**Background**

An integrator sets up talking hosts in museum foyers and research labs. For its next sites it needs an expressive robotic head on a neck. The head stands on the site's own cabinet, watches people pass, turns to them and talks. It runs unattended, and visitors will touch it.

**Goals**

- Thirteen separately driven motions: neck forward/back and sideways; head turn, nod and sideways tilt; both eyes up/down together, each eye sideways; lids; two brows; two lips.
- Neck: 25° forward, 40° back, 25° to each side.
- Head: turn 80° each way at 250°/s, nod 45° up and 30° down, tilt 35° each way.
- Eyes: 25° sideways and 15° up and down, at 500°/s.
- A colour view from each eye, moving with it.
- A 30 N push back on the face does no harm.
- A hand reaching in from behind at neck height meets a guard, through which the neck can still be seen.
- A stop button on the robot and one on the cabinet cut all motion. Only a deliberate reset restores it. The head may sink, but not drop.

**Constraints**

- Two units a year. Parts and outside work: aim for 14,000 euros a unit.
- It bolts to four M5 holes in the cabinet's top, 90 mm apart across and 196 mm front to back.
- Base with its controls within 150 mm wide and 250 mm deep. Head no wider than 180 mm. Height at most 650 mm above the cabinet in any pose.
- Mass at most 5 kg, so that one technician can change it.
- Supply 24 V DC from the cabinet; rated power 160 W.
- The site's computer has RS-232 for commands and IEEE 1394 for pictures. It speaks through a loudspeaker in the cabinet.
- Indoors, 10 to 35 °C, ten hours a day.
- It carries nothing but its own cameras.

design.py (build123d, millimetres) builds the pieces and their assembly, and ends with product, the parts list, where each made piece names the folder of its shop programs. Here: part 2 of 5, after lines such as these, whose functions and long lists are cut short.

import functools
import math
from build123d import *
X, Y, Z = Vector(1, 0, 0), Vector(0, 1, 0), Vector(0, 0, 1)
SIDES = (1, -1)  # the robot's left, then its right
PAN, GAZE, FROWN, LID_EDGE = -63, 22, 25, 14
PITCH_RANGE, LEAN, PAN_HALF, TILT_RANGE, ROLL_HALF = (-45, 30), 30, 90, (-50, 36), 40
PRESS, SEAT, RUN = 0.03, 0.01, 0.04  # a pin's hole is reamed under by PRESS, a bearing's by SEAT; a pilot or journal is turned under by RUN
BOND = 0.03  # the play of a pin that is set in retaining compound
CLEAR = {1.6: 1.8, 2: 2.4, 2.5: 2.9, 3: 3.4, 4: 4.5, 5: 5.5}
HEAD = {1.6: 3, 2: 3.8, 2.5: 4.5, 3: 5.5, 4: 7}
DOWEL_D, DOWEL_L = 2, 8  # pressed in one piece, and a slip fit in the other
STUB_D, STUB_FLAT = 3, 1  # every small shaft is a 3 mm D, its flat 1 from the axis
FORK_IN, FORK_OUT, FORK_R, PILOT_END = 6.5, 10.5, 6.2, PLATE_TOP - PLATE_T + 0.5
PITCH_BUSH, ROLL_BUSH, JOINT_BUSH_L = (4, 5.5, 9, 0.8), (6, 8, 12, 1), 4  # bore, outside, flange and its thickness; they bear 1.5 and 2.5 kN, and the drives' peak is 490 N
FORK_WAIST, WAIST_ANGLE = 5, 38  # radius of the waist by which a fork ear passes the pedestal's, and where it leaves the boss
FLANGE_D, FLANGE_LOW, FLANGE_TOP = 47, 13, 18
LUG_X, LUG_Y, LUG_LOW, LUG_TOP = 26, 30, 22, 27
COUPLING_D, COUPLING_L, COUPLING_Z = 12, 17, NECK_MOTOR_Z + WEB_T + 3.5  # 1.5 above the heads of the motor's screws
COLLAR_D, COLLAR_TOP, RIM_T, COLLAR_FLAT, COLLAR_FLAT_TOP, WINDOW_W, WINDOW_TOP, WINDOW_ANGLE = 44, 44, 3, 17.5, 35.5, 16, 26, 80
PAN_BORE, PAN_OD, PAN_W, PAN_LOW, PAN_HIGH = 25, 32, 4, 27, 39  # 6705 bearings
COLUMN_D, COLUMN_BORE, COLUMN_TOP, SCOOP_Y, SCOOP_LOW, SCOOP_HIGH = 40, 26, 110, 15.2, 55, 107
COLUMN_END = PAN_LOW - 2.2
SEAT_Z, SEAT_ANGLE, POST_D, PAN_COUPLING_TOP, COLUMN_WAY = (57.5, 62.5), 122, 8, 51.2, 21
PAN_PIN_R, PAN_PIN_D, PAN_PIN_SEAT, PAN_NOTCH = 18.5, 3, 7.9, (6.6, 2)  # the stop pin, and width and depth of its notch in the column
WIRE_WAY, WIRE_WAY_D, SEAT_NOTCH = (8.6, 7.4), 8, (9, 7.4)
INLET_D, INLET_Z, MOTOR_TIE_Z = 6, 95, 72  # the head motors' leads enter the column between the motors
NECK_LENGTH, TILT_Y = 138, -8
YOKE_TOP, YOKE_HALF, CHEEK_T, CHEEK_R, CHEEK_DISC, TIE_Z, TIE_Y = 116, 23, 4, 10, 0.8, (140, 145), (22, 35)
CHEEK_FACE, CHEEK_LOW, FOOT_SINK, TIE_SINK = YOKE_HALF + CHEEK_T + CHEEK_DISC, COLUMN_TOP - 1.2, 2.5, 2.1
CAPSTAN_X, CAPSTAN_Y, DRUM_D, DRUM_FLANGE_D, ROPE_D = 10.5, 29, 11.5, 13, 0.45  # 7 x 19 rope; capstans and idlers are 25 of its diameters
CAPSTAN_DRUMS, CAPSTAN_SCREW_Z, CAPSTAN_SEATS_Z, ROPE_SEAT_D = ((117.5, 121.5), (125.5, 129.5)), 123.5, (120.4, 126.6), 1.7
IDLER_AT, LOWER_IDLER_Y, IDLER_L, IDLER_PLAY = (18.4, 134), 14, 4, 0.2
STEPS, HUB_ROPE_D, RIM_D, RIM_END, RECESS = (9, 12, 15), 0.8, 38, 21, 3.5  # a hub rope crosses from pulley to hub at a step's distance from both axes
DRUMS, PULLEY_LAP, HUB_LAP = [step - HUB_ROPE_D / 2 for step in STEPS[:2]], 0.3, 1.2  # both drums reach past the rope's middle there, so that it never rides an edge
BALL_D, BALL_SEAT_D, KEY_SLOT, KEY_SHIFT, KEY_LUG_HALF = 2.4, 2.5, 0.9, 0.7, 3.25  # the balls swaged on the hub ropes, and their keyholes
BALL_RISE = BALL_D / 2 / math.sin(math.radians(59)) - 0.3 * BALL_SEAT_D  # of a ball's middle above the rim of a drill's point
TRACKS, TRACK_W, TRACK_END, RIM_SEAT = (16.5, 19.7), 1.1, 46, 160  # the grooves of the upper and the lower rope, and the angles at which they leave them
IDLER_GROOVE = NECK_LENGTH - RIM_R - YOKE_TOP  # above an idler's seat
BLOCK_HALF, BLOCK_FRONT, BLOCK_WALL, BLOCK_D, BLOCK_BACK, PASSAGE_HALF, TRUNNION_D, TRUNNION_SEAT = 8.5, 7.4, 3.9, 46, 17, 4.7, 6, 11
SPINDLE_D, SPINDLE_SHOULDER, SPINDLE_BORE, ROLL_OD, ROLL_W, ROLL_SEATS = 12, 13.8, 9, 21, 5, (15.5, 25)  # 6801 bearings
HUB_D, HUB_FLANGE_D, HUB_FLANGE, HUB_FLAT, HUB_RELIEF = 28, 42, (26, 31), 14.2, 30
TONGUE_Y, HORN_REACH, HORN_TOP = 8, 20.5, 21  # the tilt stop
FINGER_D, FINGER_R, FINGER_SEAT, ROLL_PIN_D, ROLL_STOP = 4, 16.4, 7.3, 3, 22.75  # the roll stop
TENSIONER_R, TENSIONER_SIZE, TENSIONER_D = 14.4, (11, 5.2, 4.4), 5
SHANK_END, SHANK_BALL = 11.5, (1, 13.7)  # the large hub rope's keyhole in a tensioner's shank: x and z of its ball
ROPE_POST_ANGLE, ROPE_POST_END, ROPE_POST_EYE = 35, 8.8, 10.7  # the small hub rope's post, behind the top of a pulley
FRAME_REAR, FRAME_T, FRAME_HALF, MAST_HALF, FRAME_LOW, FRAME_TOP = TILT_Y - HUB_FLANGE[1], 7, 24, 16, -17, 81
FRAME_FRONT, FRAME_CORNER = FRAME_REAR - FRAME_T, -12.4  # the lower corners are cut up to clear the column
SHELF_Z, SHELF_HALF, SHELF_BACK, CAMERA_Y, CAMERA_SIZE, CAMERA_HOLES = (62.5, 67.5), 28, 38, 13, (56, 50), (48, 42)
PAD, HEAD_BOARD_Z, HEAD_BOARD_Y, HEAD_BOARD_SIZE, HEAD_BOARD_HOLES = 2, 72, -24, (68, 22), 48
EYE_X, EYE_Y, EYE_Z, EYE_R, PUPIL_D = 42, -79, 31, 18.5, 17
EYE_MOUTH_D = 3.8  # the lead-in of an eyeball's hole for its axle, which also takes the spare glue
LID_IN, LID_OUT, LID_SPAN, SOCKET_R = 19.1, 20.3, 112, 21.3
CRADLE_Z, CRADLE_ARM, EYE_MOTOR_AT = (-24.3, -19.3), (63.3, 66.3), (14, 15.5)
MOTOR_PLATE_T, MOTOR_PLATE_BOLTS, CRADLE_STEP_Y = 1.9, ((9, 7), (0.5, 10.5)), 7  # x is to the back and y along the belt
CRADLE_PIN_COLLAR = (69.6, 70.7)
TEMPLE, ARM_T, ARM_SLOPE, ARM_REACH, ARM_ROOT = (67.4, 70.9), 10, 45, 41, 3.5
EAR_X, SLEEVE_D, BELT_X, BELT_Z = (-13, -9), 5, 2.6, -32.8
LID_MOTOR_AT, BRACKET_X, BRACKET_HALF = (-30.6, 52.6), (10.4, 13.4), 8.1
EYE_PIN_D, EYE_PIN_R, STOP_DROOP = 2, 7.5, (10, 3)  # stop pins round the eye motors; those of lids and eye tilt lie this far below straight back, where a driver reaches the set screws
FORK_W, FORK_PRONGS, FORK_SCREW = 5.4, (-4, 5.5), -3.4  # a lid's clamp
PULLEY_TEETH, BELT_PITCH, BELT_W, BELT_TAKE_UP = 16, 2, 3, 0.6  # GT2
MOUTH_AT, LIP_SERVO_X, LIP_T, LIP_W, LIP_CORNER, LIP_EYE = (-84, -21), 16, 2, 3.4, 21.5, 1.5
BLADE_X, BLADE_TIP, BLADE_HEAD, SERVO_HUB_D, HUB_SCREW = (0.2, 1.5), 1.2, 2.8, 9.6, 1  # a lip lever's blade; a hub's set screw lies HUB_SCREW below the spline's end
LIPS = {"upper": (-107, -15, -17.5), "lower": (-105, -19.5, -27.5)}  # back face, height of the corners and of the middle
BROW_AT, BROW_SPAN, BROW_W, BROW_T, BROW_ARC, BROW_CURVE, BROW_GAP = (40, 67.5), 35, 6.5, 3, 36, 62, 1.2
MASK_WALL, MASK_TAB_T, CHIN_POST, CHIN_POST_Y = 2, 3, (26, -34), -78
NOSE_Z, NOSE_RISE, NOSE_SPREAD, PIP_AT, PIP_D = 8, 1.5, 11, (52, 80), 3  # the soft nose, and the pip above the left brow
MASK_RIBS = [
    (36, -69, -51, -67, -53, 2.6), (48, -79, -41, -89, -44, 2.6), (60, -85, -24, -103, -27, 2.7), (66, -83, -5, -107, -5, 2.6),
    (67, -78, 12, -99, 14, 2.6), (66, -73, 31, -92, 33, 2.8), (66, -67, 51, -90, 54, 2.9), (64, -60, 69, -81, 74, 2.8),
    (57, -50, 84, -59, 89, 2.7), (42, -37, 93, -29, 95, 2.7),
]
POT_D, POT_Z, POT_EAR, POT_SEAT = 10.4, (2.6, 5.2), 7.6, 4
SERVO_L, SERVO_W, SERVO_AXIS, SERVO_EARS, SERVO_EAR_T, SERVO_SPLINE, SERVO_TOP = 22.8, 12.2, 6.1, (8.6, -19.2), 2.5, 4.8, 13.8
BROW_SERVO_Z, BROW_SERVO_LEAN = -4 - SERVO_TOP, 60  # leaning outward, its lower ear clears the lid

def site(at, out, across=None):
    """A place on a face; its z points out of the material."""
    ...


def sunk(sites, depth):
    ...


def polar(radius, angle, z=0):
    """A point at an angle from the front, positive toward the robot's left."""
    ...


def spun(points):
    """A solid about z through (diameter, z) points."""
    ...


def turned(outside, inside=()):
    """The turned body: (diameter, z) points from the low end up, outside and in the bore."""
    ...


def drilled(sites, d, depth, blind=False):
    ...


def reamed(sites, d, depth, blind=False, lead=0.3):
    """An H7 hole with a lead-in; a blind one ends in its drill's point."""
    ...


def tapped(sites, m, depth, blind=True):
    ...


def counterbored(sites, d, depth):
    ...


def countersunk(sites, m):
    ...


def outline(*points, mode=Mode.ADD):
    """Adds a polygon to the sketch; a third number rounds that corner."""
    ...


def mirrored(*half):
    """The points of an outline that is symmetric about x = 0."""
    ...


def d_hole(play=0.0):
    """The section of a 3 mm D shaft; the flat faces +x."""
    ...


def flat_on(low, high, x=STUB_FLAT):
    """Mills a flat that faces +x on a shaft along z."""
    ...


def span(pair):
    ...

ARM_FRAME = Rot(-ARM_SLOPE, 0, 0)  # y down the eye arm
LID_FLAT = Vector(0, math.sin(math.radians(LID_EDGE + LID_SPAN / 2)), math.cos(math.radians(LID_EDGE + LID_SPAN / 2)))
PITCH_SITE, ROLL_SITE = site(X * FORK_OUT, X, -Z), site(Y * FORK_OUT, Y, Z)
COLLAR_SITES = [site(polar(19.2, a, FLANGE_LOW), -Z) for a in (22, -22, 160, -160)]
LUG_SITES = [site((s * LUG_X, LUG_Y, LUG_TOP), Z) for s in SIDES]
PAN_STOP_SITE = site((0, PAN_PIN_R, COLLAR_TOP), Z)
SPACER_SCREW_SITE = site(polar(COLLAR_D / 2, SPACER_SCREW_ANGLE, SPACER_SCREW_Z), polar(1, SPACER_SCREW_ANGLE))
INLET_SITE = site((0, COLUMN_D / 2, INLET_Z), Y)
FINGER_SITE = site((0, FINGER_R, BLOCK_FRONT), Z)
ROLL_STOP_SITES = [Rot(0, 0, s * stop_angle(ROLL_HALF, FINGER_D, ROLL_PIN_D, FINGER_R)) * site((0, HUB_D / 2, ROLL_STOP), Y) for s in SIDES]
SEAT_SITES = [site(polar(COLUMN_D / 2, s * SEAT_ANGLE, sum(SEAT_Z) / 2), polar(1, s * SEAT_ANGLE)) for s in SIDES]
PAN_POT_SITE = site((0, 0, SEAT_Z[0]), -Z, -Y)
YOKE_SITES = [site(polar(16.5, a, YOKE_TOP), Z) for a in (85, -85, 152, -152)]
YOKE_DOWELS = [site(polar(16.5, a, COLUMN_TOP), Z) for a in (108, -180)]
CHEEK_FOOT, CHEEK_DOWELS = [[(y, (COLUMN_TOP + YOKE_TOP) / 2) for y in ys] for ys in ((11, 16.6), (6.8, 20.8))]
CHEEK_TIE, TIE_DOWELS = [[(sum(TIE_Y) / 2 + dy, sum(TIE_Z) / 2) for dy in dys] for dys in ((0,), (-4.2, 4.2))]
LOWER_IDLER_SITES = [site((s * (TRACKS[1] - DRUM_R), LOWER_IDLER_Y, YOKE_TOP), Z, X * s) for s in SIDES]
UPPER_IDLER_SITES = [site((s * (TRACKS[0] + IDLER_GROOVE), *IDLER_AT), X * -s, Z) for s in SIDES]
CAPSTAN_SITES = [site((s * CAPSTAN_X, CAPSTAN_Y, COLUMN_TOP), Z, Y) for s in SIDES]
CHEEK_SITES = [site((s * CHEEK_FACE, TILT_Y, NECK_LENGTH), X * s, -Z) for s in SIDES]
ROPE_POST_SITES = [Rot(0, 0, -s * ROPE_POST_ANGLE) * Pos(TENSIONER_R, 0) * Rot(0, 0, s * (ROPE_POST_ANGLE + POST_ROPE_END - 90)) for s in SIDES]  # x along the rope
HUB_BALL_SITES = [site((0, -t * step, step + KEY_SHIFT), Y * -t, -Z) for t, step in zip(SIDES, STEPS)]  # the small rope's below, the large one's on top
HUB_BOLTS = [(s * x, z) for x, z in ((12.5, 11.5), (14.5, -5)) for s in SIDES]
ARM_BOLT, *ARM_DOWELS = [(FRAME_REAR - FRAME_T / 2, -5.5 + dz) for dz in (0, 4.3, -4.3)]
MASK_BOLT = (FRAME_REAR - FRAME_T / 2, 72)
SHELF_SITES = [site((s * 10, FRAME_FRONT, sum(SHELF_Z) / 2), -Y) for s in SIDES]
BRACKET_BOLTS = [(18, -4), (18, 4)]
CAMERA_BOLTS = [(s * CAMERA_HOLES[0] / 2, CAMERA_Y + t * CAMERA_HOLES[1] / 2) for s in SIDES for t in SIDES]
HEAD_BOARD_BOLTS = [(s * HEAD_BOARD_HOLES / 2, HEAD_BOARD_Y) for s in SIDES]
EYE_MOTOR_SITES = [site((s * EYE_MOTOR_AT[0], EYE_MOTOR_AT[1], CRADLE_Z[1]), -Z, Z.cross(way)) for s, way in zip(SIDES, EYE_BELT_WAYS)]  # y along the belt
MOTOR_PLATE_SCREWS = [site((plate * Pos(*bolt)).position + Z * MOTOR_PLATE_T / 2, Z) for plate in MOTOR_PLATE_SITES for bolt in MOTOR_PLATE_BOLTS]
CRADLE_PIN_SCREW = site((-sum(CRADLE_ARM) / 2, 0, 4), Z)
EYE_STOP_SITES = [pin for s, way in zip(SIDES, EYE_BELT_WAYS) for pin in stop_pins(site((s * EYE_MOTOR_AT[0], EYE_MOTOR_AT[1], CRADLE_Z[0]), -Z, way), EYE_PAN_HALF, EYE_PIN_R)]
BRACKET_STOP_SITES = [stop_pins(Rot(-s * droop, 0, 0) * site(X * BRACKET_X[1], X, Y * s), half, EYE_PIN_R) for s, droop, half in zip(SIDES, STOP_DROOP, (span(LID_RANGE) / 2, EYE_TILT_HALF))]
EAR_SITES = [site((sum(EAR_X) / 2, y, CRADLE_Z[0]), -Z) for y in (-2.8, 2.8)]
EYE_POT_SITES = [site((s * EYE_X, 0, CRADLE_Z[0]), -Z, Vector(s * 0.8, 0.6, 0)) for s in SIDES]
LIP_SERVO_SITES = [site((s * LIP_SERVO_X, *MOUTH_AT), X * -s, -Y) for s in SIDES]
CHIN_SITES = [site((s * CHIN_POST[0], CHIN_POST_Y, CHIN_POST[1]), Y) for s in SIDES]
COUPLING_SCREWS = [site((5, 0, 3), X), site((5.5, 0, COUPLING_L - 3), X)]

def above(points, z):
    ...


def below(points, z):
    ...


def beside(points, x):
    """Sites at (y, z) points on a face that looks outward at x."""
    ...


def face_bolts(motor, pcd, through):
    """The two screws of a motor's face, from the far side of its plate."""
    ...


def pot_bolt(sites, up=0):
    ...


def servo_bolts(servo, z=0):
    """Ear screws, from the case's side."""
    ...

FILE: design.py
def make_neck_fork():
    reach, angle = math.hypot(LUG_X, LUG_Y), math.degrees(math.atan2(LUG_X, LUG_Y))
    lugs, waist = [Rot(0, 0, s * angle) for s in SIDES], polar(FORK_R + FORK_WAIST, 90 + WAIST_ANGLE)
    with BuildPart() as fork:
        with BuildSketch(Plane.XY.offset(FLANGE_LOW)) as flange:
            Circle(FLANGE_D / 2)
            with Locations(*lugs):
                outline(*mirrored((7, 10), (7, 30, 2)))
            fillet([v for v in flange.vertices() if abs(math.hypot(v.X, v.Y) - FLANGE_D / 2) < 0.01 and v.Y > 1], 3.3)
        extrude(amount=FLANGE_TOP - FLANGE_LOW)
        with BuildSketch(Plane.XY.offset(FLANGE_TOP)):
            with Locations(*lugs):
                outline(*mirrored((7, 25, 1), (7, 30, 2)))
        extrude(amount=LUG_LOW - FLANGE_TOP)
        with BuildSketch(Plane.XY.offset(LUG_LOW)):
            with Locations(*lugs):
                outline(*mirrored((7, 25, 1), (7, reach - 4, 6), (4.6, reach + 5.5, 4.5)))
        extrude(amount=LUG_TOP - LUG_LOW)
        with BuildSketch(Plane.XY.offset(FLANGE_TOP)):  # the pilot, whose two tongues clamp the pan bearings
            Circle((PAN_OD - RUN) / 2)
            Circle(PAN_OD / 2 - 1.8, mode=Mode.SUBTRACT)
            for s in SIDES:
                outline((0, 0), (s * 25, -12), (s * 15, 35), mode=Mode.SUBTRACT)
        extrude(amount=PAN_LOW - FLANGE_TOP)
        for s in SIDES:
            with BuildSketch(Plane.XZ.offset(s * (FORK_IN + FORK_OUT) / 2)):
                outline(*mirrored((0, 0), (FORK_R, FORK_R * waist.Y / waist.X), (FORK_R, FLANGE_LOW)))
                with Locations(*[(t * waist.X, waist.Y) for t in SIDES]):
                    Circle(FORK_WAIST, mode=Mode.SUBTRACT)
                Circle(FORK_R)
            extrude(amount=(FORK_OUT - FORK_IN) / 2, both=True)
        reamed([ROLL_SITE], ROLL_BUSH[1], 2 * FORK_OUT, lead=0)
        tapped(pot_bolt([ROLL_SITE]), 2, FORK_OUT - FORK_IN, blind=False)
        reamed(above([(0, 0)], FLANGE_TOP), 6 - PRESS, FLANGE_TOP - FLANGE_LOW)
        drilled(above([(s * WIRE_WAY[0], WIRE_WAY[1]) for s in SIDES], FLANGE_TOP), WIRE_WAY_D, FLANGE_TOP - FLANGE_LOW + 4)
        counterbored(below([(FORK_OUT, 0)], FLANGE_LOW), 6, 1.5)  # room for the pitch potentiometer at full roll
        drilled(COLLAR_SITES, CLEAR[2.5], FLANGE_TOP - FLANGE_LOW)
        drilled(LUG_SITES, CLEAR[3], LUG_TOP - LUG_LOW)
        countersunk(LUG_SITES, 3)
    return fork.part


def make_pan_post():
    """Holds the pan motor's shaft still, through a bellows coupling."""
    end = PAN_COUPLING_TOP - COUPLING_L
    shoulder, top = end - 0.8, end + 7
    with BuildPart() as post:
        turned([(5.4, FLANGE_LOW), (6, FLANGE_LOW + 0.5), (6, FLANGE_TOP), (POST_D, FLANGE_TOP), (POST_D, shoulder - 0.5), (POST_D - 1, shoulder), (4, shoulder), (4, top - 0.3), (3.4, top)])
        flat_on(end, top, 1.5)
    return post.part


def make_collar():
    rim, lip = COLLAR_TOP - RIM_T, PAN_HIGH + PAN_W
    with BuildPart() as collar:
        turned([(COLLAR_D, FLANGE_TOP), (COLLAR_D, rim), (FLANGE_D, rim), (FLANGE_D, COLLAR_TOP - 0.6), (FLANGE_D - 1.2, COLLAR_TOP)],
               [(PAN_OD + 1, FLANGE_TOP), (PAN_OD, FLANGE_TOP + 0.5), (PAN_OD, lip), (PAN_OD - 2, lip), (PAN_OD - 2, COLLAR_TOP)])
        for inner, width, top in ((COLLAR_FLAT, 30, COLLAR_FLAT_TOP), (10, WINDOW_W, WINDOW_TOP)):
            with BuildSketch(Plane.XY.offset(FLANGE_TOP)):
                with Locations(*[Rot(0, 0, s * WINDOW_ANGLE) for s in SIDES]):
                    outline(*mirrored((width / 2, -30), (width / 2, -inner)))
            extrude(amount=top - FLANGE_TOP, mode=Mode.SUBTRACT)
        tapped(sunk(COLLAR_SITES, FLANGE_TOP - FLANGE_LOW), 2.5, 6)
        tapped([SPACER_SCREW_SITE], 2.5, (COLLAR_D - PAN_OD) / 2 + 0.2, blind=False)
        reamed([PAN_STOP_SITE], PAN_PIN_D - SEAT, PAN_PIN_SEAT, blind=True, lead=0)
    return collar.part


def make_pan_spacer():
    length = PAN_HIGH - PAN_LOW - PAN_W
    with BuildPart() as spacer:
        turned([(PAN_OD - 0.1, 0), (PAN_OD - 0.1, length)], [(PAN_OD - 3, 0), (PAN_OD - 3, length)])
    return spacer.part


def make_column():
    end, shoulder, low = COLUMN_END, PAN_HIGH + PAN_W, COLLAR_TOP + 0.4
    with BuildPart() as column:
        turned([(PAN_BORE - 0.8, end), (PAN_BORE, end + 0.4), (PAN_BORE, PAN_LOW - 1.1), (23.9, PAN_LOW - 1.1), (23.9, PAN_LOW), (PAN_BORE, PAN_LOW), (PAN_BORE, shoulder),
                (PAN_BORE + 2, shoulder), (PAN_BORE + 2, low), (COLUMN_D, low), (COLUMN_D, COLUMN_TOP)],
               [(COLUMN_WAY + 0.8, end), (COLUMN_WAY, end + 0.4), (COLUMN_WAY, low), (COLUMN_BORE - 1.5, low + 4), (COLUMN_BORE - 1.5, SEAT_Z[0]), (COLUMN_BORE, SEAT_Z[0]), (COLUMN_BORE, COLUMN_TOP - 0.5), (COLUMN_BORE + 1, COLUMN_TOP)])
        with BuildSketch(Plane.YZ):  # the scoop that the chin dips into
            outline((-COLUMN_D / 2, SCOOP_HIGH), (-SCOOP_Y + 0.6, SCOOP_LOW + 4, 12), (-COLUMN_D / 2 - 4, SCOOP_LOW - 4), (-COLUMN_D / 2 - 4, COLUMN_TOP), (-COLUMN_D / 2 + 1.6, COLUMN_TOP))
        extrude(amount=COLUMN_D, both=True, mode=Mode.SUBTRACT)
        tapped(sunk(YOKE_SITES, YOKE_TOP - COLUMN_TOP), 3, 6.5)
        reamed(YOKE_DOWELS, 2.5 - SEAT, 3.5, blind=True, lead=0)
        with BuildSketch(Plane.XY.offset(low)):  # the notch whose ends stop the pan
            half = PAN_HALF - math.degrees((PAN_NOTCH[0] - PAN_PIN_D) / 2 / PAN_PIN_R)
            SlotArc(Edge.make_three_point_arc(*[polar(PAN_PIN_R, 180 + k * half) for k in (-1, 0, 1)]), PAN_NOTCH[0])
        extrude(amount=PAN_NOTCH[1], mode=Mode.SUBTRACT)
        drilled([site((0, COLUMN_D / 2, PAN_COUPLING_TOP - COUPLING_SCREWS[0].position.Z), Y)], 2, 9)  # for the key to the coupling's set screw
        drilled([INLET_SITE], INLET_D, 8)
        counterbored(SEAT_SITES, 5, 2.7)
        drilled(SEAT_SITES, CLEAR[2.5], 8)
    return column.part


def make_motor_seat():
    low, top = SEAT_Z
    d = COLUMN_BORE - RUN
    with BuildPart() as seat:
        with BuildSketch(Plane.XY.offset(low)):
            Circle(d / 2)
            outline(*mirrored((*SEAT_NOTCH, 2.4), (SEAT_NOTCH[0], 20)), mode=Mode.SUBTRACT)  # the harness passes here
        extrude(amount=top - low)
        drilled(above([(0, 0)], top), 7.1, top - low)
        drilled(above([(s * 6, 0) for s in SIDES], top), CLEAR[2], top - low)
        tapped(pot_bolt([PAN_POT_SITE]), 2, top - low, blind=False)
        tapped(sunk(SEAT_SITES, (COLUMN_D - d) / 2), 2.5, 4.4)
    return seat.part


# ---------------------------------------------------------------- cable differential


def make_yoke_base():
    t, r = YOKE_TOP - COLUMN_TOP, COLUMN_BORE / 2
    with BuildPart() as base:
        with BuildSketch(Plane.XY.offset(COLUMN_TOP)):
            outline(*mirrored((r, r, r), (r, -13, 1), (16, -13, 2), (COLUMN_D / 2, -6, 14), (COLUMN_D / 2, 1, 3), (YOKE_HALF, 4, 1), (YOKE_HALF, CAPSTAN_Y + 10, 8)))
        extrude(amount=t)
        drilled(YOKE_SITES, CLEAR[3], t)
        counterbored(YOKE_SITES, 5.8, 3.2)
        reamed(sunk(YOKE_DOWELS, -t), 2.53, t, lead=0)
        for motor in CAPSTAN_SITES:
            drilled(sunk([motor], -t), 6.1, t)
            drilled(face_bolts(motor, 12, t), CLEAR[2], t)
            counterbored(face_bolts(motor, 12, t), 4.1, 3)
        tapped(LOWER_IDLER_SITES, 3, t, blind=False)
        for s in SIDES:
            tapped(beside(CHEEK_FOOT, s * YOKE_HALF), 2.5, 5.3)
            reamed(beside(CHEEK_DOWELS, s * YOKE_HALF), DOWEL_D - SEAT, 4, blind=True, lead=0)
    return base.part


def make_cheek(s):
    outer, axis, k = s * (YOKE_HALF + CHEEK_T), (TILT_Y, NECK_LENGTH), SIDES.index(s)
    boss = YOKE_HALF - TRACKS[0] - IDLER_GROOVE
    nose, top, low = TILT_Y - CHEEK_R, NECK_LENGTH + CHEEK_R, NECK_LENGTH - CHEEK_R
    with BuildPart() as cheek:
        with BuildSketch(Plane.YZ.offset(s * (YOKE_HALF + CHEEK_T / 2))):
            outline((nose, top, CHEEK_R), (nose, low, CHEEK_R), (4.4, low, 6), (4.4, CHEEK_LOW, 1), (23.2, CHEEK_LOW, 1), (23.2, TIE_Z[0] - 0.5, 3),
                    (TIE_Y[1] + 0.5, TIE_Z[0] - 0.5, 1), (TIE_Y[1] + 0.5, TIE_Z[1] + 0.5, 1), (2, TIE_Z[1] + 0.5, 6), (-3, top, 8))
        extrude(amount=CHEEK_T / 2, both=True)
        for place, d, height in ((CHEEK_SITES[k], 2 * CHEEK_R - 1, CHEEK_DISC), (UPPER_IDLER_SITES[k], 6.5, boss)):
            with BuildSketch(Plane(place)):
                Circle(d / 2)
            extrude(amount=-height - 1)
        reamed([site((s * YOKE_HALF, *axis), X * -s)], 9 - SEAT, CHEEK_T + CHEEK_DISC)
        reamed(beside(CHEEK_DOWELS + TIE_DOWELS, outer), DOWEL_D + 0.02, CHEEK_T, lead=0)
        for bolts, m, sink in ((CHEEK_FOOT, 2.5, FOOT_SINK), (CHEEK_TIE, 2, TIE_SINK)):
            drilled(beside(bolts, outer), CLEAR[m], CHEEK_T)
            counterbored(beside(bolts, outer), HEAD[m] + 0.3, sink)
        tapped([UPPER_IDLER_SITES[k]], 3, boss + CHEEK_T, blind=False)
        tapped(pot_bolt([CHEEK_SITES[k]]), 2, CHEEK_T + CHEEK_DISC, blind=False)
    return cheek.part


def make_left_cheek():
    return make_cheek(1)


def make_right_cheek():
    return make_cheek(-1)


def make_capstan_bridge():
    """Its tongue stops the tilt; two dowels a side carry that into the cheeks, with 190 N on a dowel at the drives' peak."""
    with BuildPart() as bridge:
        with BuildSketch(Plane.XY.offset(TIE_Z[0])):
            outline(*mirrored((BLOCK_HALF, TONGUE_Y, 1), (BLOCK_HALF, TIE_Y[0], 3.3), (YOKE_HALF, TIE_Y[0], 0.5), (YOKE_HALF, TIE_Y[1], 0.5)))
        extrude(amount=span(TIE_Z))
        reamed(above([(s * CAPSTAN_X, CAPSTAN_Y) for s in SIDES], TIE_Z[1]), 7 - SEAT, span(TIE_Z))
        for s in SIDES:
            tapped(beside(CHEEK_TIE, s * YOKE_HALF), 2, 4.6)
            reamed(beside(TIE_DOWELS, s * YOKE_HALF), DOWEL_D - SEAT, DOWEL_L - CHEEK_T, blind=True, lead=0)
    return bridge.part


def make_capstan():
    """Its two drums are wound in opposite senses, so that one pays out what the other takes in."""
    low, neck, top, end = YOKE_TOP + 0.4, CAPSTAN_DRUMS[1][1] + 0.8, TIE_Z[0] - 0.6, TIE_Z[1] + 0.8
    drums = [p for a, b in CAPSTAN_DRUMS for p in ((DRUM_FLANGE_D, a), (DRUM_D, a), (DRUM_D, b), (DRUM_FLANGE_D, b))]
    with BuildPart() as capstan:
        turned([(DRUM_FLANGE_D - 0.6, low), (DRUM_FLANGE_D, low + 0.3), *drums, (DRUM_FLANGE_D, neck), (8, neck), (8, top), (4.2, top), (4.2, end - 3), (STUB_D, end - 3), (STUB_D, end - 0.3), (STUB_D - 0.6, end)])
        reamed(below([(0, 0)], low), STUB_D, 10, blind=True)
        tapped([site((0, DRUM_FLANGE_D / 2, CAPSTAN_SCREW_Z), Y)], 3, DRUM_FLANGE_D / 2, blind=False)
        drilled([site((0, -DRUM_D / 2, z), -Y) for z in CAPSTAN_SEATS_Z], ROPE_SEAT_D, 2.5, blind=True)  # seats of the barrels crimped on the ropes
    return capstan.part


def make_idler():
    low, top, (a, b) = IDLER_PLAY / 2, IDLER_L - IDLER_PLAY / 2, [IDLER_GROOVE + t * TRACK_W / 2 for t in (-1, 1)]
    with BuildPart() as idler:
        turned([(6, low), (6, a - 0.7), (DRUM_FLANGE_D, a - 0.7), (DRUM_FLANGE_D, a), (DRUM_D, a), (DRUM_D, b), (DRUM_FLANGE_D, b), (DRUM_FLANGE_D, top)])
        reamed(above([(0, 0)], top), 4.03, top - low, lead=0)
    return idler.part


def make_input_pulley():
    """x is up. The outer track is cut away at the top, where its rope runs round a radius to the tensioner."""
    c, lip, floor = STEPS[2], RIM_D + 1.6, RIM_END - RECESS
    tracks = [p for z in TRACKS for p in ((lip, z - TRACK_W / 2), (RIM_D, z - TRACK_W / 2), (RIM_D, z + TRACK_W / 2), (lip, z + TRACK_W / 2))]
    small, large = [step - PULLEY_LAP for step in STEPS[:2]]
    drums = [p for r, face, end in zip(DRUMS, (small, large), (large, c)) for p in ((2 * r - 0.2, face), (2 * r, face + 0.1), (2 * r, end))]
    chord, slope = TENSIONER_R - ROPE_D / 2, math.radians(TRACK_END)
    ramp = lambda x: (RIM_D / 2 - 0.05 - x * math.cos(slope)) / math.sin(slope)
    with BuildPart() as pulley:
        turned([*drums, (lip, c), *tracks, (lip, RIM_END)], [(11, small), (11, TRUNNION_SEAT), (13 - SEAT, TRUNNION_SEAT), (13 - SEAT, RIM_END - 0.3), (13.6, RIM_END)])
        with BuildSketch(Plane.XY.offset(floor)):
            Circle(RIM_D / 2 - 1.5)
            Circle(8.4, mode=Mode.SUBTRACT)
            outline((chord, ramp(chord), 3), (chord, -ramp(chord), 3), (5, -ramp(5)), (25, -25), (25, 25), (5, ramp(5)))
            with Locations(*ROPE_POST_SITES):  # room for the countersink
                Circle(3.9)
        extrude(amount=RECESS, mode=Mode.SUBTRACT)
        reamed(above([(t * TENSIONER_R, 0) for t in SIDES], floor), TENSIONER_D - PRESS, floor - c, lead=0)
        # Each hand has its own hole for the rope post, and its own seat for the barrel that is crimped on the inner track's rope.
        drilled(sunk(ROPE_POST_SITES, -floor), 2.6, floor - c)
        countersunk(sunk(ROPE_POST_SITES, -floor), 2.5)
        drilled([Rot(0, 0, t * RIM_SEAT) * site((lip / 2, 0, TRACKS[0]), X) for t in SIDES], ROPE_SEAT_D, 2.3, blind=True)
    return pulley.part


def make_tensioner():
    """Pressed through a pulley's web; ropes run along x. The upper one's head takes the adjuster of a capstan rope, and the lower one's shank the end ball of the large hub rope."""
    (length, width, height), floor, (ball_x, ball_z) = TENSIONER_SIZE, RIM_END - RECESS, SHANK_BALL
    head = site((width / 2, 0, TRACKS[1]), X)
    with BuildPart() as block:
        with BuildSketch(Plane.XY.offset(floor)):
            outline((width / 2, -width / 2, width / 2), (width / 2, width / 2, width / 2), (width / 2 - length, width / 2, 1), (width / 2 - length, -width / 2, 1))
        extrude(amount=height)
        with BuildSketch(Plane.XY.offset(floor)):
            Circle(TENSIONER_D / 2)
        extrude(amount=SHANK_END - floor)
        with BuildSketch(Plane.XY.offset(ball_z + KEY_SLOT / 2)):
            Rectangle(TENSIONER_D + 1, KEY_SLOT)
        extrude(amount=-TENSIONER_D, mode=Mode.SUBTRACT)
        drilled([site((TENSIONER_D / 2, 0, ball_z), X)], BALL_SEAT_D, TENSIONER_D / 2 - ball_x + BALL_RISE, blind=True)
        drilled([head], 1.2, length)
        tapped([head], 2.5, 7.5)
    return block.part


def make_rope_post():
    """Threaded on the small hub rope with its adjuster before the end ball is swaged, then screwed to a pulley; the adjuster points out over the rim."""
    d, top = TENSIONER_SIZE[1], STEPS[2]
    with BuildPart() as post:
        turned([(d - 0.4, ROPE_POST_END), (d, ROPE_POST_END + 0.2), (d, top)])
        tapped(above([(0, 0)], top), 2.5, top - ROPE_POST_EYE - 1.25, blind=False)
        tapped([site((d / 2, 0, ROPE_POST_EYE), X)], 2.5, d, blind=False)
    return post.part


def on_stop(tilt, y, z):
    """A point of the capstan bridge's tongue, as the centre block sees it at a tilt."""
    return tuple(Vector(y, z).rotate(Axis.Z, -tilt))[:2]


def make_centre_block():
    """In one piece with the roll spindle, which lies along z. A horn above and two prongs below meet the capstan bridge's tongue at the ends of the tilt."""
    (up, down), (under, over), half = TILT_RANGE, [z - NECK_LENGTH for z in TIE_Z], BLOCK_HALF
    nose = -BLOCK_FRONT
    root = (half - under * math.sin(math.radians(down))) / math.cos(math.radians(down))
    prong = [(*on_stop(down, 9.5, under - 5), 3), (*on_stop(down, HORN_REACH - 0.5, under - 5), 1.5), on_stop(down, HORN_REACH - 0.5, under), (*on_stop(down, root, under), 3)]
    horn = [(half, half, 1), (*on_stop(up, TONGUE_Y - TILT_Y - 3, over), 3), on_stop(up, HORN_REACH, over), (7, HORN_TOP), (nose, HORN_TOP, 3)]
    side, seat, ring, end = Plane(origin=(0, 0, 0), x_dir=-Z, z_dir=X), ROLL_SEATS[0], ROLL_SEATS[1] + ROLL_W, TILT_Y - FRAME_FRONT
    with BuildPart() as block:
        turned([(BLOCK_D, -BLOCK_BACK), (BLOCK_D, BLOCK_FRONT), (SPINDLE_SHOULDER, BLOCK_FRONT), (SPINDLE_SHOULDER, seat), (SPINDLE_D, seat), (SPINDLE_D, ring),
                (11.2, ring), (11.2, ring + 1.1), (SPINDLE_D, ring + 1.1), (SPINDLE_D, end - 0.3), (SPINDLE_D - 0.6, end)])
        with BuildSketch(side):
            outline((nose, -half, 1), *prong, *horn, (nose, half - 1), (-end, half - 1), (-end, 1.2 - half), (nose, 1.2 - half))
        extrude(amount=half, both=True, mode=Mode.INTERSECT)
        with BuildSketch(side):
            Circle(4.1)
        extrude(amount=TRUNNION_SEAT, both=True)
        with BuildSketch(Plane(origin=Y * PASSAGE_HALF, x_dir=X, z_dir=Y)):  # the wiring passage
            outline(*mirrored((PASSAGE_HALF, nose + BLOCK_WALL, 3.3), (PASSAGE_HALF, HORN_REACH)))
        extrude(amount=-HORN_TOP, mode=Mode.SUBTRACT)
        reamed(above([(0, 0)], end), SPINDLE_BORE, end, lead=0.4)
        reamed([site(X * TRUNNION_SEAT, X)], TRUNNION_D - PRESS, 2 * TRUNNION_SEAT)
        reamed([FINGER_SITE], FINGER_D - PRESS, FINGER_SEAT, blind=True)
    return block.part


def trunnion(*end):
    """Pressed into the centre block; it carries a pulley's bearings, and runs in a cheek's."""
    turned([(TRUNNION_D - 0.6, 6.2), (TRUNNION_D, 6.7), (TRUNNION_D, RIM_END), (7.9, RIM_END), (7.9, RIM_END + 0.7), (5.5, RIM_END + 0.7), (5.5, YOKE_HALF - 1), (F684[0], YOKE_HALF - 1),
            (F684[0], CHEEK_FACE - 0.4), (STUB_D - RUN, CHEEK_FACE), *end])


def make_trunnion():
    with BuildPart() as pin:
        trunnion()
    return pin.part


def make_sensor_trunnion():
    end = CHEEK_FACE + POT_Z[1]
    with BuildPart() as pin:
        trunnion((STUB_D - RUN, end - 0.3), (STUB_D - 0.6, end))
        flat_on(CHEEK_FACE + 1, end)
    return pin.part


def make_hub():
    """Each drum has one rope, from pulley to pulley. The ball in its middle drops into a keyhole in a lug: a drilled seat across a turned groove."""
    low, top = HUB_FLANGE
    faces, lugs, root = [STEPS[0] - HUB_LAP, STEPS[1] - HUB_LAP, STEPS[2]], (DRUMS[1], HUB_D / 2), 1.6
    grooves = [[step + KEY_SHIFT + t * KEY_SLOT / 2 for t in (-1, 1)] for step in STEPS[:2]]
    rings = [p for r, lug, face, (a, b), end in zip(DRUMS, lugs, faces, grooves, (faces[1], low)) for p in ((2 * lug, face), (2 * lug, a), (2 * r, a), (2 * r, b), (2 * lug, b), (2 * lug, end))]
    with BuildPart() as hub:
        turned([*rings, (HUB_FLANGE_D, low), (HUB_FLANGE_D, top)],
               [(14.4, faces[0]), (14.4, ROLL_SEATS[0] - 0.8), (18.4, ROLL_SEATS[0] - 0.8), (18.4, ROLL_SEATS[0]), (ROLL_OD, ROLL_SEATS[0]), (ROLL_OD, top - 0.4), (ROLL_OD + 0.8, top)])
        for t, r, lug, step, ball, face, end in zip(SIDES, DRUMS, lugs, STEPS, HUB_BALL_SITES, faces, faces[1:]):
            with BuildSketch(Plane.XY.offset(face)) as waste:
                Circle(HUB_D)
                Circle(r, mode=Mode.SUBTRACT)
                outline(*mirrored((KEY_LUG_HALF, 0), (KEY_LUG_HALF, -t * HUB_FLANGE_D)), mode=Mode.SUBTRACT)
                fillet([v for v in waste.vertices() if abs(abs(v.X) - KEY_LUG_HALF) < 0.01 and abs(v.Y) < r], root)
            extrude(amount=end - face, mode=Mode.SUBTRACT)
            drilled(sunk([ball], step - lug), BALL_SEAT_D, lug - step + BALL_RISE, blind=True)
        with BuildSketch(Plane.XY.offset(low)):  # clears the column when the head looks down and rolls
            Circle(HUB_FLANGE_D)
            corner = polar(HUB_FLAT / math.cos(math.radians(HUB_RELIEF / 2)), HUB_RELIEF / 2)
            tip = corner + polar(HUB_FLANGE_D / 2, 90 + HUB_RELIEF)
            outline(*mirrored((corner.X, corner.Y, HUB_FLAT), (tip.X, tip.Y), (tip.X, HUB_FLANGE_D / 2 + 1)), mode=Mode.SUBTRACT)
        extrude(amount=top - low, mode=Mode.SUBTRACT)
        tapped(above(HUB_BOLTS, top), 2.5, top - low, blind=False)
        reamed(ROLL_STOP_SITES, ROLL_PIN_D - PRESS, 4, lead=0)
    return hub.part


def make_roll_spacer():
    low, top = ROLL_SEATS[0] + ROLL_W, ROLL_SEATS[1]
    with BuildPart() as spacer:
        turned([(ROLL_OD - 0.1, low), (ROLL_OD - 0.1, top)], [(18.2, low), (18.2, top)])
    return spacer.part

# ---------------------------------------------------------------- head frame


def make_head_frame():
    front = [site((x, FRAME_FRONT, z), -Y) for x, z in HUB_BOLTS]
    with BuildPart() as frame:
        with BuildSketch(Plane.XZ.offset(-FRAME_REAR)):
            outline(*mirrored((6, FRAME_LOW, 3), (16, FRAME_CORNER, 8), (FRAME_HALF, FRAME_CORNER, 1), (FRAME_HALF, 12, 6), (MAST_HALF, 22, 8), (MAST_HALF, FRAME_TOP, 5)))
            outline(*mirrored((10.5, 19, 4), (10.5, 60, 3.5)), mode=Mode.SUBTRACT)
        extrude(amount=FRAME_T)
        with BuildSketch(Plane.XZ.offset(-FRAME_REAR)):  # the pilot, which clamps the roll bearings
            Circle((ROLL_OD - RUN) / 2)
        extrude(amount=-1)
        for d, y in ((18, FRAME_REAR + 1), (22.1, FRAME_FRONT + 4)):
            with BuildSketch(Plane.XZ.offset(-FRAME_FRONT)):
                Circle(d / 2)
            extrude(amount=FRAME_FRONT - y, mode=Mode.SUBTRACT)
        drilled(front + SHELF_SITES, CLEAR[2.5], FRAME_T)
        counterbored(front[:2], 5, 2.7)
        for s in SIDES:
            tapped(beside([MASK_BOLT], s * MAST_HALF), 2.5, 6)
            tapped(beside([ARM_BOLT], s * FRAME_HALF), 3, 5.3)
            reamed(beside(ARM_DOWELS, s * FRAME_HALF), DOWEL_D - SEAT, DOWEL_L - ARM_ROOT, blind=True, lead=0)
    return frame.part


def make_eye_arm(s):
    """The curved arm from the head frame to a temple; y runs down it from the eye line."""
    (inner, outer), band, root = TEMPLE, ARM_REACH + 4.5, FRAME_HALF + ARM_ROOT
    points = [(inner, -ARM_T / 2), (outer, -ARM_T / 2), (outer, band, 18), (root, band, 1.6), (root, 58), (FRAME_HALF, 58), (FRAME_HALF, ARM_REACH, 3), (inner, ARM_REACH, 14)]
    to_arm = (Pos(0, EYE_Y, EYE_Z) * ARM_FRAME).inverse()
    with BuildPart() as arm:
        with BuildSketch():
            outline(*[(s * p[0], *p[1:]) for p in points])
        extrude(amount=ARM_T / 2, both=True)
        with BuildSketch(Plane.YZ):
            outline((-ARM_T / 2, -ARM_T / 2, ARM_T / 2), (70, -ARM_T / 2), (70, ARM_T / 2), (-ARM_T / 2, ARM_T / 2, ARM_T / 2))
        extrude(amount=80, both=True, mode=Mode.INTERSECT)
        reamed(beside([(0, 0)], s * outer), 7 - SEAT, span(TEMPLE), lead=0)
        tapped(beside([(POT_EAR, 0)], s * outer), 2, span(TEMPLE), blind=False)
        bolt, *dowels = [to_arm * b * site((0, 0, -ARM_ROOT), -Z) for b in beside([ARM_BOLT, *ARM_DOWELS], s * root)]
        drilled([bolt], CLEAR[3], ARM_ROOT)
        reamed(dowels, DOWEL_D + 0.02, ARM_ROOT, lead=0)
    return arm.part


def make_left_eye_arm():
    return make_eye_arm(1)


def make_right_eye_arm():
    return make_eye_arm(-1)


def make_shelf():
    low, top = SHELF_Z
    with BuildPart() as shelf:
        with BuildSketch(Plane.XY.offset(low)):
            outline(*mirrored((22, FRAME_REAR, 1), (SHELF_HALF, HEAD_BOARD_Y - 4, 4), (SHELF_HALF, SHELF_BACK, 3)))
            outline(*mirrored((18, -10, 5), (18, SHELF_BACK - 7, 5)), mode=Mode.SUBTRACT)
            outline(*mirrored((12, FRAME_REAR + 11, 4), (12, -15, 4)), mode=Mode.SUBTRACT)
        extrude(amount=top - low)
        with BuildSketch(Plane.XY.offset(low - PAD)):
            with Locations(*CAMERA_BOLTS):
                Circle(2.5)
        extrude(amount=top - low + 2 * PAD)
        with BuildSketch(Plane.XY.offset(top)):
            with Locations(*HEAD_BOARD_BOLTS):
                Circle(2.5)
        extrude(amount=HEAD_BOARD_Z - top)
        tapped(above(CAMERA_BOLTS, top + PAD), 2, top - low + 2 * PAD, blind=False)
        tapped(above(HEAD_BOARD_BOLTS, HEAD_BOARD_Z), 2, 4.5)
        tapped(sunk(SHELF_SITES, FRAME_T), 2.5, 6)
        drilled(above([(s * x, LID_MOTOR_AT[0] + y) for s in SIDES for x, y in BRACKET_BOLTS], top), 3, top - low)  # the play tensions the belts
    return shelf.part


def make_motor_bracket():
    """Hangs a 13 mm motor under the shelf; y and z are from the motor's axis."""
    (inner, outer), top = BRACKET_X, SHELF_Z[0] - LID_MOTOR_AT[1]
    with BuildPart() as bracket:
        with BuildSketch(Plane.YZ.offset(inner)):
            outline(*mirrored((BRACKET_HALF, -9.8, 3), (BRACKET_HALF, top)))
        extrude(amount=outer - inner)
        with BuildSketch(Plane.YZ.offset(outer)):
            outline(*mirrored((BRACKET_HALF, top - 3), (BRACKET_HALF, top)))
        extrude(amount=8)
        face = site((outer, 0, 0), X, Z)
        drilled([face], 6.1, outer - inner)
        drilled(face_bolts(face, 10, 0), CLEAR[1.6], outer - inner)
        reamed(sum(BRACKET_STOP_SITES, []), EYE_PIN_D + BOND, outer - inner, lead=0)  # one pair of pins for the lids, one for the eye tilt
        tapped(above(BRACKET_BOLTS, top), 2, 3, blind=False)
    return bracket.part


# ---------------------------------------------------------------- eyes, about the middle of the eye line


def make_cradle():
    (low, top), (inner, outer), (mx, my) = CRADLE_Z, CRADLE_ARM, EYE_MOTOR_AT
    with BuildPart() as cradle:
        with BuildSketch(Plane.XY.offset(low)):
            outline(*mirrored((EYE_X + 6.5, -6, 6), (EYE_X + 13, 9, 4), (outer, 9), (outer, 16), (mx + 14, 16, 3.3), (mx + 14, my + 8, 3), (mx - 6.5, my + 8, 4), (mx - 6.5, 5, 3.5)))
        extrude(amount=top - low)
        for s in SIDES:
            with BuildSketch(Plane.YZ.offset(s * (inner + outer) / 2)):
                outline((-4, -4, 4), (9, -4, 4), (9, top), (16, top), (16, 4, 9), (-4, 4, 4))
            extrude(amount=(outer - inner) / 2, both=True)
        with BuildSketch(Plane.YZ.offset(-outer)):  # the right bearing locates the cradle; the left end floats
            Circle(2.1)
        extrude(amount=-0.3)
        for x, lead in ((-outer - 0.3, 0.2), (inner, 0)):  # reamed in line: the left pin runs, and a set screw holds the right one
            reamed([site((x, 0, 0), -X)], STUB_D + PRESS, outer + 0.3 - inner, lead=lead)
        tapped([CRADLE_PIN_SCREW], 1.6, 3, blind=False)
        reamed(above([(s * EYE_X, 0) for s in SIDES], top), 7 - SEAT, top - low)
        with BuildSketch(Plane.XY.offset(top)):  # the step in which the motor plates slide
            outline(*mirrored((mx + 18, CRADLE_STEP_Y, 3.3), (mx + 18, my + 10)))
        extrude(amount=-MOTOR_PLATE_T, mode=Mode.SUBTRACT)
        with BuildSketch(*[Plane(motor) for motor in EYE_MOTOR_SITES]):  # room for a motor's shaft and screws
            SlotCenterToCenter(9.4, 4.8)
        extrude(amount=top - low, mode=Mode.SUBTRACT)
        tapped(sunk(MOTOR_PLATE_SCREWS, MOTOR_PLATE_T), 2, top - low - MOTOR_PLATE_T, blind=False)
        drilled(EAR_SITES, CLEAR[2], top - low)
        reamed(EYE_STOP_SITES, EYE_PIN_D + BOND, top - low, lead=0)
        tapped(pot_bolt(EYE_POT_SITES), 2, top - low, blind=False)
    return cradle.part


def make_eye_motor_plate():
    """Slides along y to tension an eye's belt, and is clamped from above, beside the motor."""
    with BuildPart() as plate:
        with BuildSketch():
            outline((-7, -7, 7), (7, -7, 6), (11.8, 3, 3), (11.8, 10.2, 2.5), (-0.6, 14.7, 3), (-7, 3, 7))
            with Locations(*MOTOR_PLATE_BOLTS):
                SlotCenterToCenter(2 * BELT_TAKE_UP, CLEAR[2], rotation=90, mode=Mode.SUBTRACT)
        extrude(amount=MOTOR_PLATE_T / 2, both=True)
        drilled(above([(0, 0)], MOTOR_PLATE_T / 2), 6.1, MOTOR_PLATE_T)
        drilled(face_bolts(Location(), 10, MOTOR_PLATE_T / 2), CLEAR[1.6], MOTOR_PLATE_T)
    return plate.part


def make_cradle_ear():
    with BuildPart() as ear:
        with BuildSketch(Plane.YZ.offset(EAR_X[0])):
            outline(*mirrored((5, CRADLE_Z[1]), (5, 5, 5)))
        extrude(amount=span(EAR_X))
        reamed([site((EAR_X[1], 0, 0), X)], SLEEVE_D - PRESS, span(EAR_X))
        tapped(sunk(EAR_SITES, span(CRADLE_Z)), 2, 5.6)
    return ear.part


def make_tilt_sleeve():
    """Carries the eye tilt pulley, and is the bush of the lid shaft."""
    head = -EAR_X[0]
    with BuildPart() as sleeve:
        turned([(SLEEVE_D - 0.6, 0.3), (SLEEVE_D, 0.6), (SLEEVE_D, head), (7, head), (7, head + 1.5)])
        reamed(above([(0, 0)], head + 1.5), STUB_D + 0.03, head + 1.2, lead=0)
    return sleeve.part


def make_lid_shaft():
    half = EYE_X - EYE_R - 2  # a belt passes between its end and the eyeball
    with BuildPart() as shaft:
        turned([(STUB_D - 0.6, -half), (STUB_D - 0.02, -half + 0.3), (STUB_D - 0.02, half - 0.3), (STUB_D - 0.6, half)])
        flat_on(-half, -half + 4.2)
        flat_on(4.5, half)
    return shaft.part


def make_d_pin(low, top, flats):
    with BuildPart() as pin:
        turned([(STUB_D - 0.6, low), (STUB_D, low + 0.3), (STUB_D, top - 0.3), (STUB_D - 0.6, top)])
        for flat in flats:
            flat_on(*flat)
    return pin.part


def make_temple_pin():
    low, end = EYE_X + LID_IN + 0.1, TEMPLE[1] + POT_Z[1]
    return make_d_pin(low, end, [(low, CRADLE_ARM[0] - 0.2), (TEMPLE[1] + 1, end)])


def make_cradle_pin():
    """Slid in by hand until its collar holds the right temple bearing against the cradle; the right lid runs on its tip."""
    low, (seat, neck), end = EYE_X + LID_IN + 0.1, CRADLE_PIN_COLLAR, TEMPLE[1] + POT_Z[1]
    with BuildPart() as pin:
        turned([(STUB_D - 0.6, low), (STUB_D, low + 0.3), (STUB_D, seat), (4.2, seat), (4.2, neck), (STUB_D - RUN, neck), (STUB_D - RUN, end - 0.3), (STUB_D - 0.6, end)])
        flat_on(CRADLE_ARM[0] + 0.2, CRADLE_ARM[1] - 0.2)
        flat_on(TEMPLE[1] + 1, end)
    return pin.part


def make_eye_axle():
    low, top = BELT_Z - 5.8, -10
    return make_d_pin(low, top, [(low, CRADLE_Z[0] - 1.5), (-EYE_R - 0.2, top)])


CAMERA_SCREWS = [site((s * 10, 3.2, 0), Y) for s in SIDES]


def make_eyeball():
    wall, foot = 1.5, CRADLE_Z[1] + 0.8
    with BuildPart() as eye:
        Sphere(EYE_R)
        with BuildPart(mode=Mode.SUBTRACT):
            Sphere(EYE_R - wall)
            with BuildSketch(Plane.XZ):
                Circle(14.6)
            extrude(amount=-EYE_R)
            with BuildSketch(Plane.XZ):
                Circle(PUPIL_D / 2)
            extrude(amount=EYE_R)
            with BuildSketch(Plane.XZ.offset(-2)):  # seats of the camera head
                with Locations(*[(s * 13.8, 0) for s in SIDES]):
                    Rectangle(12, 5)
            extrude(amount=EYE_R, mode=Mode.SUBTRACT)
            with BuildSketch(Plane.XY.offset(-EYE_R)):
                Circle(3.5)
            extrude(amount=9.5, mode=Mode.SUBTRACT)
        with BuildSketch(Plane.XY.offset(foot)):
            Circle(2.1)
        extrude(amount=1)
        with BuildSketch(Plane.XZ.offset(12.5)):  # the lens hood passes the seats
            Circle(PUPIL_D / 2)
        extrude(amount=EYE_R, mode=Mode.SUBTRACT)
        extrude(Plane.XY.offset(foot) * d_hole(0.08), 9.5, dir=Z, mode=Mode.SUBTRACT)
        with Locations((0, 0, foot)):
            Cone(EYE_MOUTH_D / 2, 0, EYE_MOUTH_D / 2, align=(Align.CENTER, Align.CENTER, Align.MIN), mode=Mode.SUBTRACT)
        drilled(sunk(CAMERA_SCREWS, 1.2), 1.75, 6.5)
    return eye.part


def lid_clamp(s):
    """The middle of a lid's inner hub: z along the shaft, x toward the shaft's flat."""
    return site(X * -s * (LID_IN - 0.2 + FORK_W / 2), X, LID_FLAT)


def lid_screw(s):
    return lid_clamp(s) * site((FORK_PRONGS[0], FORK_SCREW, 0), -X)


def make_lid(s):
    """An upper lid, about its eye's centre; the inner hub is a fork that a screw draws shut on the lid shaft."""
    (near, far), play = FORK_PRONGS, 0.05
    with BuildPart() as lid:
        with BuildSketch(Plane(origin=(0, 0, 0), x_dir=X, z_dir=Z).rotated((180 - LID_EDGE, 0, 0))):
            Circle(LID_OUT)
            Circle(LID_IN, mode=Mode.SUBTRACT)
            outline(*mirrored((30, -30), (30, 2)), mode=Mode.SUBTRACT)
        revolve(axis=Axis((0, 0, 0), -X), revolution_arc=LID_SPAN)
        with BuildSketch(Plane.YZ.offset(s * (LID_IN - 0.2))):
            Circle(3.6)
        extrude(amount=s * (CRADLE_ARM[0] - 0.3 - EYE_X - LID_IN + 0.2))
        with BuildSketch(Plane(lid_clamp(s))):
            outline((near, FORK_SCREW - 2.6, 0.5), (far, FORK_SCREW - 2.6, 1), (far, 5, 4.5), (near, 5, 3.5))
        extrude(amount=FORK_W / 2, both=True)
        with BuildSketch(Plane(lid_clamp(s))):
            outline((STUB_FLAT + play, STUB_D / 2 + play), (-STUB_D / 2 - play, STUB_D / 2 + play, STUB_D / 2), (-STUB_D / 2 - play, -8), (STUB_FLAT + play, -8))
        extrude(amount=FORK_W, both=True, mode=Mode.SUBTRACT)
        drilled([lid_screw(s)], 2.3, -near)
        drilled([lid_screw(s)], 1.75, far - near)
        with BuildSketch(Plane(site(X * s * (LID_OUT + 1), X * s, Z))):  # keyed on the left pin, free on the right one
            add(d_hole(play) if s > 0 else Face(Wire.make_circle(STUB_D / 2 + 0.15)))
        extrude(amount=-3, mode=Mode.SUBTRACT)
    return lid.part


def make_left_lid():
    return make_lid(1)


def make_right_lid():
    return make_lid(-1)


# ---------------------------------------------------------------- face


def rib_point(rib, t):
    half, rim_y, rim_z, mid_y, mid_z, n = rib
    across = math.sin(t * 0.45 * math.pi) / math.sin(0.45 * math.pi)
    bulge = lambda v: (1 - abs(0.96 * v) ** n) ** (1 / n)
    out = (bulge(across) - bulge(1)) / (1 - bulge(1))
    return Vector(half * across, rim_y + (mid_y - rim_y) * out, rim_z + (mid_z - rim_z) * out)


@functools.cache
def mask_face(depth=0.0):
    """The smooth surface through the ribs, so far under the outside."""
    columns, rows = 20, 27
    profiles = [Edge.make_spline([rib_point(r, 2 * k / columns - 1) for r in MASK_RIBS], parameters=list(range(len(MASK_RIBS)))) for k in range(columns + 1)]
    curves = [p.geom_adaptor() for p in profiles]
    grid = [[Vector(c.Value(i * (len(MASK_RIBS) - 1) / rows)) for c in curves] for i in range(rows + 1)]
    grid = [[p - Y * NOSE_RISE * math.exp(-(p.X ** 2 + (p.Z - NOSE_Z) ** 2) / NOSE_SPREAD ** 2) for p in row] for row in grid]

    def inward(i, k):
        i, k = min(max(i, 1), rows - 1), min(max(k, 1), columns - 1)  # the rim leans as the row next to it does
        return (grid[i + 1][k] - grid[i - 1][k]).cross(grid[i][k + 1] - grid[i][k - 1]).normalized()

    return Face.make_surface_from_array_of_points([[p + inward(i, k) * depth for k, p in enumerate(row)] for i, row in enumerate(grid)], tol=0.08, min_deg=3, max_deg=3)


def mask_skin(outside, inside):
    a, b = mask_face(outside), mask_face(inside)
    rims = [Face.make_surface_from_curves(e, f) for e, f in zip(a.edges(), b.edges())]
    return Solid(Shell([a, b, *rims])).fix()


def on_mask(at, way):
    """Where a line meets the outside of the mask, and the outward normal there."""
    point, normal = mask_face().find_intersection_points(Axis(at, way))[0]
    return point, normal * math.copysign(1, normal.dot(Vector(way)))


@functools.cache
def brow_site(s):
    """On the forehead: z out of it, y up it."""
    point, normal = on_mask((s * BROW_AT[0], 0, BROW_AT[1]), -Y)
    return site(point, normal, Z.cross(normal))


def brow_servo_site(s):
    return brow_site(s) * Pos(0, 0, BROW_SERVO_Z) * Rot(0, 0, -90 - s * BROW_SERVO_LEAN)


def make_mask():
    ears = [b for s in SIDES for b in servo_bolts(brow_servo_site(s), SERVO_EAR_T)]
    posts = [(b, 4.8) for b in ears] + [(b, 7) for b in CHIN_SITES]
    front = mask_skin(-8, MASK_WALL / 2)
    with BuildPart() as mask:
        add(mask_skin(0, MASK_WALL))
        socket = Face(Wire([Edge.make_line((0, 0, -12), (SOCKET_R, 0, -12)), Edge.make_line((SOCKET_R, 0, -12), (SOCKET_R, 0, 0)),
                            Edge.make_tangent_arc((SOCKET_R, 0, 0), Z, (0, 0, SOCKET_R)), Edge.make_line((0, 0, SOCKET_R), (0, 0, -12))]))
        add([site((s * EYE_X, EYE_Y, EYE_Z), -Y, X * s) * Solid.revolve(socket, 360, Axis.Z) for s in SIDES], mode=Mode.SUBTRACT)
        with BuildSketch(Plane.XZ.offset(60)):  # the sockets open toward the temples
            for s in SIDES:
                outline((s * 57, EYE_Z - 9), (s * 75, EYE_Z - 8), (s * 75, EYE_Z + 7.2), (s * 57, EYE_Z + 7.2))
        extrude(amount=50, mode=Mode.SUBTRACT)
        for place, d in posts:
            length = (on_mask(place.position, -Plane(place).z_dir)[0] - place.position).length
            add((place * Pos(0, 0, -length - 2) * Solid.make_cylinder(d / 2, length + 2)).cut(front).solids().sort_by(SortBy.VOLUME)[-1])
        y, z = MASK_BOLT
        root = on_mask((MAST_HALF, 0, z), -Y)[0].Y
        for s in SIDES:  # two tabs straddle the mast, and are screwed to it from the sides
            with BuildSketch(Plane.YZ.offset(s * MAST_HALF), mode=Mode.PRIVATE) as tab:
                outline((y + 3.5, z - 3.5, 3), (y + 3.5, z + 3.5, 3), (root + 4, z + 7), (root - 4, z - 7))
            add(extrude(tab.sketch, MASK_TAB_T, dir=X * s, mode=Mode.PRIVATE).cut(front).solids().sort_by(SortBy.VOLUME)[-1])
            drilled(beside([MASK_BOLT], s * (MAST_HALF + MASK_TAB_T)), CLEAR[2.5], MASK_TAB_T)
        pip, out = on_mask((PIP_AT[0], 0, PIP_AT[1]), -Y)
        with Locations(site(pip - out * 0.4, out)):
            Sphere(PIP_D / 2)
        with BuildSketch(Plane.XZ.offset(93)):  # the lip levers' slots
            for s, (z, length) in zip(SIDES, ((-18.6, 11), (-27.2, 13))):
                with Locations((s * sum(BLADE_X) / 2, z)):
                    SlotOverall(length, span(BLADE_X) + 0.7, rotation=90)
        extrude(amount=20, mode=Mode.SUBTRACT)
        for back, corner, _ in LIPS.values():  # pegs for the corners of the lips
            for s in SIDES:
                root = on_mask((s * LIP_CORNER, 0, corner), -Y)[0].Y + 1
                add(site((s * LIP_CORNER, root, corner), -Y) * spun([(0, 0), (3, 0), (3, root - back), (1.7, root - back), (1.7, root - back + LIP_T), (0, root - back + LIP_T)]))
        drilled([brow_site(s) * Pos(0, 0, 1) for s in SIDES], STUB_D + 0.5, 4)
        drilled(ears, 1.75, 7.8)
        drilled(CHIN_SITES, 2.3, 8)
    return mask.part


def make_brow():
    """An arched bar, dished to the forehead; z is its shaft."""
    half = math.degrees(math.asin(BROW_SPAN / 2 / BROW_ARC))
    with BuildPart() as brow:
        with BuildSketch(Plane.XY.offset(-6)):
            with Locations((0, -BROW_ARC)):
                Circle(BROW_ARC + BROW_W / 2)
                Circle(BROW_ARC - BROW_W / 2, mode=Mode.SUBTRACT)
            outline(*mirrored((0, -BROW_ARC), (60 * math.tan(math.radians(half)), 60 - BROW_ARC)), mode=Mode.INTERSECT)
        extrude(amount=14)
        with Locations(Pos(0, 0, BROW_GAP - BROW_CURVE) * Rot(0, 90, 0) * Rot(0, 0, 90)):
            Sphere(BROW_CURVE + BROW_T, mode=Mode.INTERSECT)
            Sphere(BROW_CURVE, mode=Mode.SUBTRACT)
        extrude(d_hole(0.08), BROW_GAP + BROW_T - 0.8, dir=Z, mode=Mode.SUBTRACT)
    return brow.part


BROW_SCREW = site((SERVO_HUB_D / 2, 0, BROW_SERVO_Z + SERVO_TOP - HUB_SCREW), X)


def make_brow_shaft():
    seat, top = BROW_SERVO_Z + SERVO_TOP, BROW_GAP + BROW_T - 0.9
    with BuildPart() as shaft:
        turned([(SERVO_HUB_D, seat - 2.8), (SERVO_HUB_D, seat + 1), (STUB_D, seat + 1), (STUB_D, top - 0.3), (STUB_D - 0.6, top)])
        counterbored(below([(0, 0)], seat - 2.8), SERVO_SPLINE + 0.1, 2.8)
        tapped([BROW_SCREW], 2, 3, blind=False)
        flat_on(0.6, top)
    return shaft.part


def make_mouth_bracket():
    (y, z), outer, wall = MOUTH_AT, LIP_SERVO_X - SERVO_EAR_T, 7.2
    nose, tail, sill = y - SERVO_AXIS - 0.3, y - SERVO_AXIS + SERVO_L + 0.3, z - SERVO_W / 2 - 0.3
    with BuildPart() as bracket:
        with BuildSketch(Plane.XZ.offset(-FRAME_FRONT)):
            outline(*mirrored((18.5, -23, 3), (18.5, -1.5, 3), (10.5, -1.5, 3), (10.5, -13, 3)))
        extrude(amount=4)
        for s in SIDES:
            with BuildSketch(Plane.YZ.offset(s * outer)):
                outline((FRAME_FRONT - 2, -15), (tail, -15), (tail, sill), (nose, sill), (nose, -17), (y - 11.2, -17, 1), (y - 11.2, -27, 3), (y - 6, -31.5, 3), (-66, -31.5, 10), (FRAME_FRONT - 2, -23))
            extrude(amount=-s * wall)
        x, low = CHIN_POST
        with BuildSketch(Plane.XZ.offset(-CHIN_POST_Y)):
            outline(*mirrored((x + 4, low - 4, 4), (x + 4, low + 4.5, 4)))
        extrude(amount=-3)
        drilled([site((x, FRAME_FRONT - 4, z), -Y) for x, z in HUB_BOLTS[2:]], 3, 4)
        drilled(sunk(CHIN_SITES, -3), 3.3, 3)
        drilled([b for servo in LIP_SERVO_SITES for b in servo_bolts(servo, SERVO_EAR_T)], 1.75, wall)
    return bracket.part


def lever_screw(s):
    return site((s * (LIP_SERVO_X - SERVO_TOP + HUB_SCREW), 0, -SERVO_HUB_D / 2), -Z)


def make_lip_lever(s, lip):
    """Set on a servo's spline; y and z are from its axis. The lip buttons on over the head of its tip."""
    back, _, middle = LIPS[lip]
    y, z, seat, tip = back - MOUTH_AT[0], middle - MOUTH_AT[1], LIP_SERVO_X - SERVO_TOP, BLADE_TIP / 2
    neck = y - LIP_T
    with BuildPart() as lever:
        with BuildSketch(Plane.YZ.offset(s * BLADE_X[0])):
            edges = [[(0, t * SERVO_HUB_D / 2), (y, z + t * tip, 4), (neck, z + t * tip, 0.8), (neck - 0.5, z + t * BLADE_HEAD / 2, 0.2), (neck - 1.4, z + t * 0.4, 0.3)] for t in SIDES]
            outline(*edges[0], *edges[1][::-1])
        extrude(amount=s * span(BLADE_X))
        with BuildSketch(Plane.YZ.offset(s * BLADE_X[0])):
            Circle(SERVO_HUB_D / 2)
        extrude(amount=s * (seat + 2.8 - BLADE_X[0]))
        counterbored(beside([(0, 0)], s * (seat + 2.8)), SERVO_SPLINE + 0.1, 2.8)
        tapped([lever_screw(s)], 2, 3, blind=False)
    return lever.part


def make_upper_lip_lever():
    return make_lip_lever(1, "upper")


def make_lower_lip_lever():
    return make_lip_lever(-1, "lower")
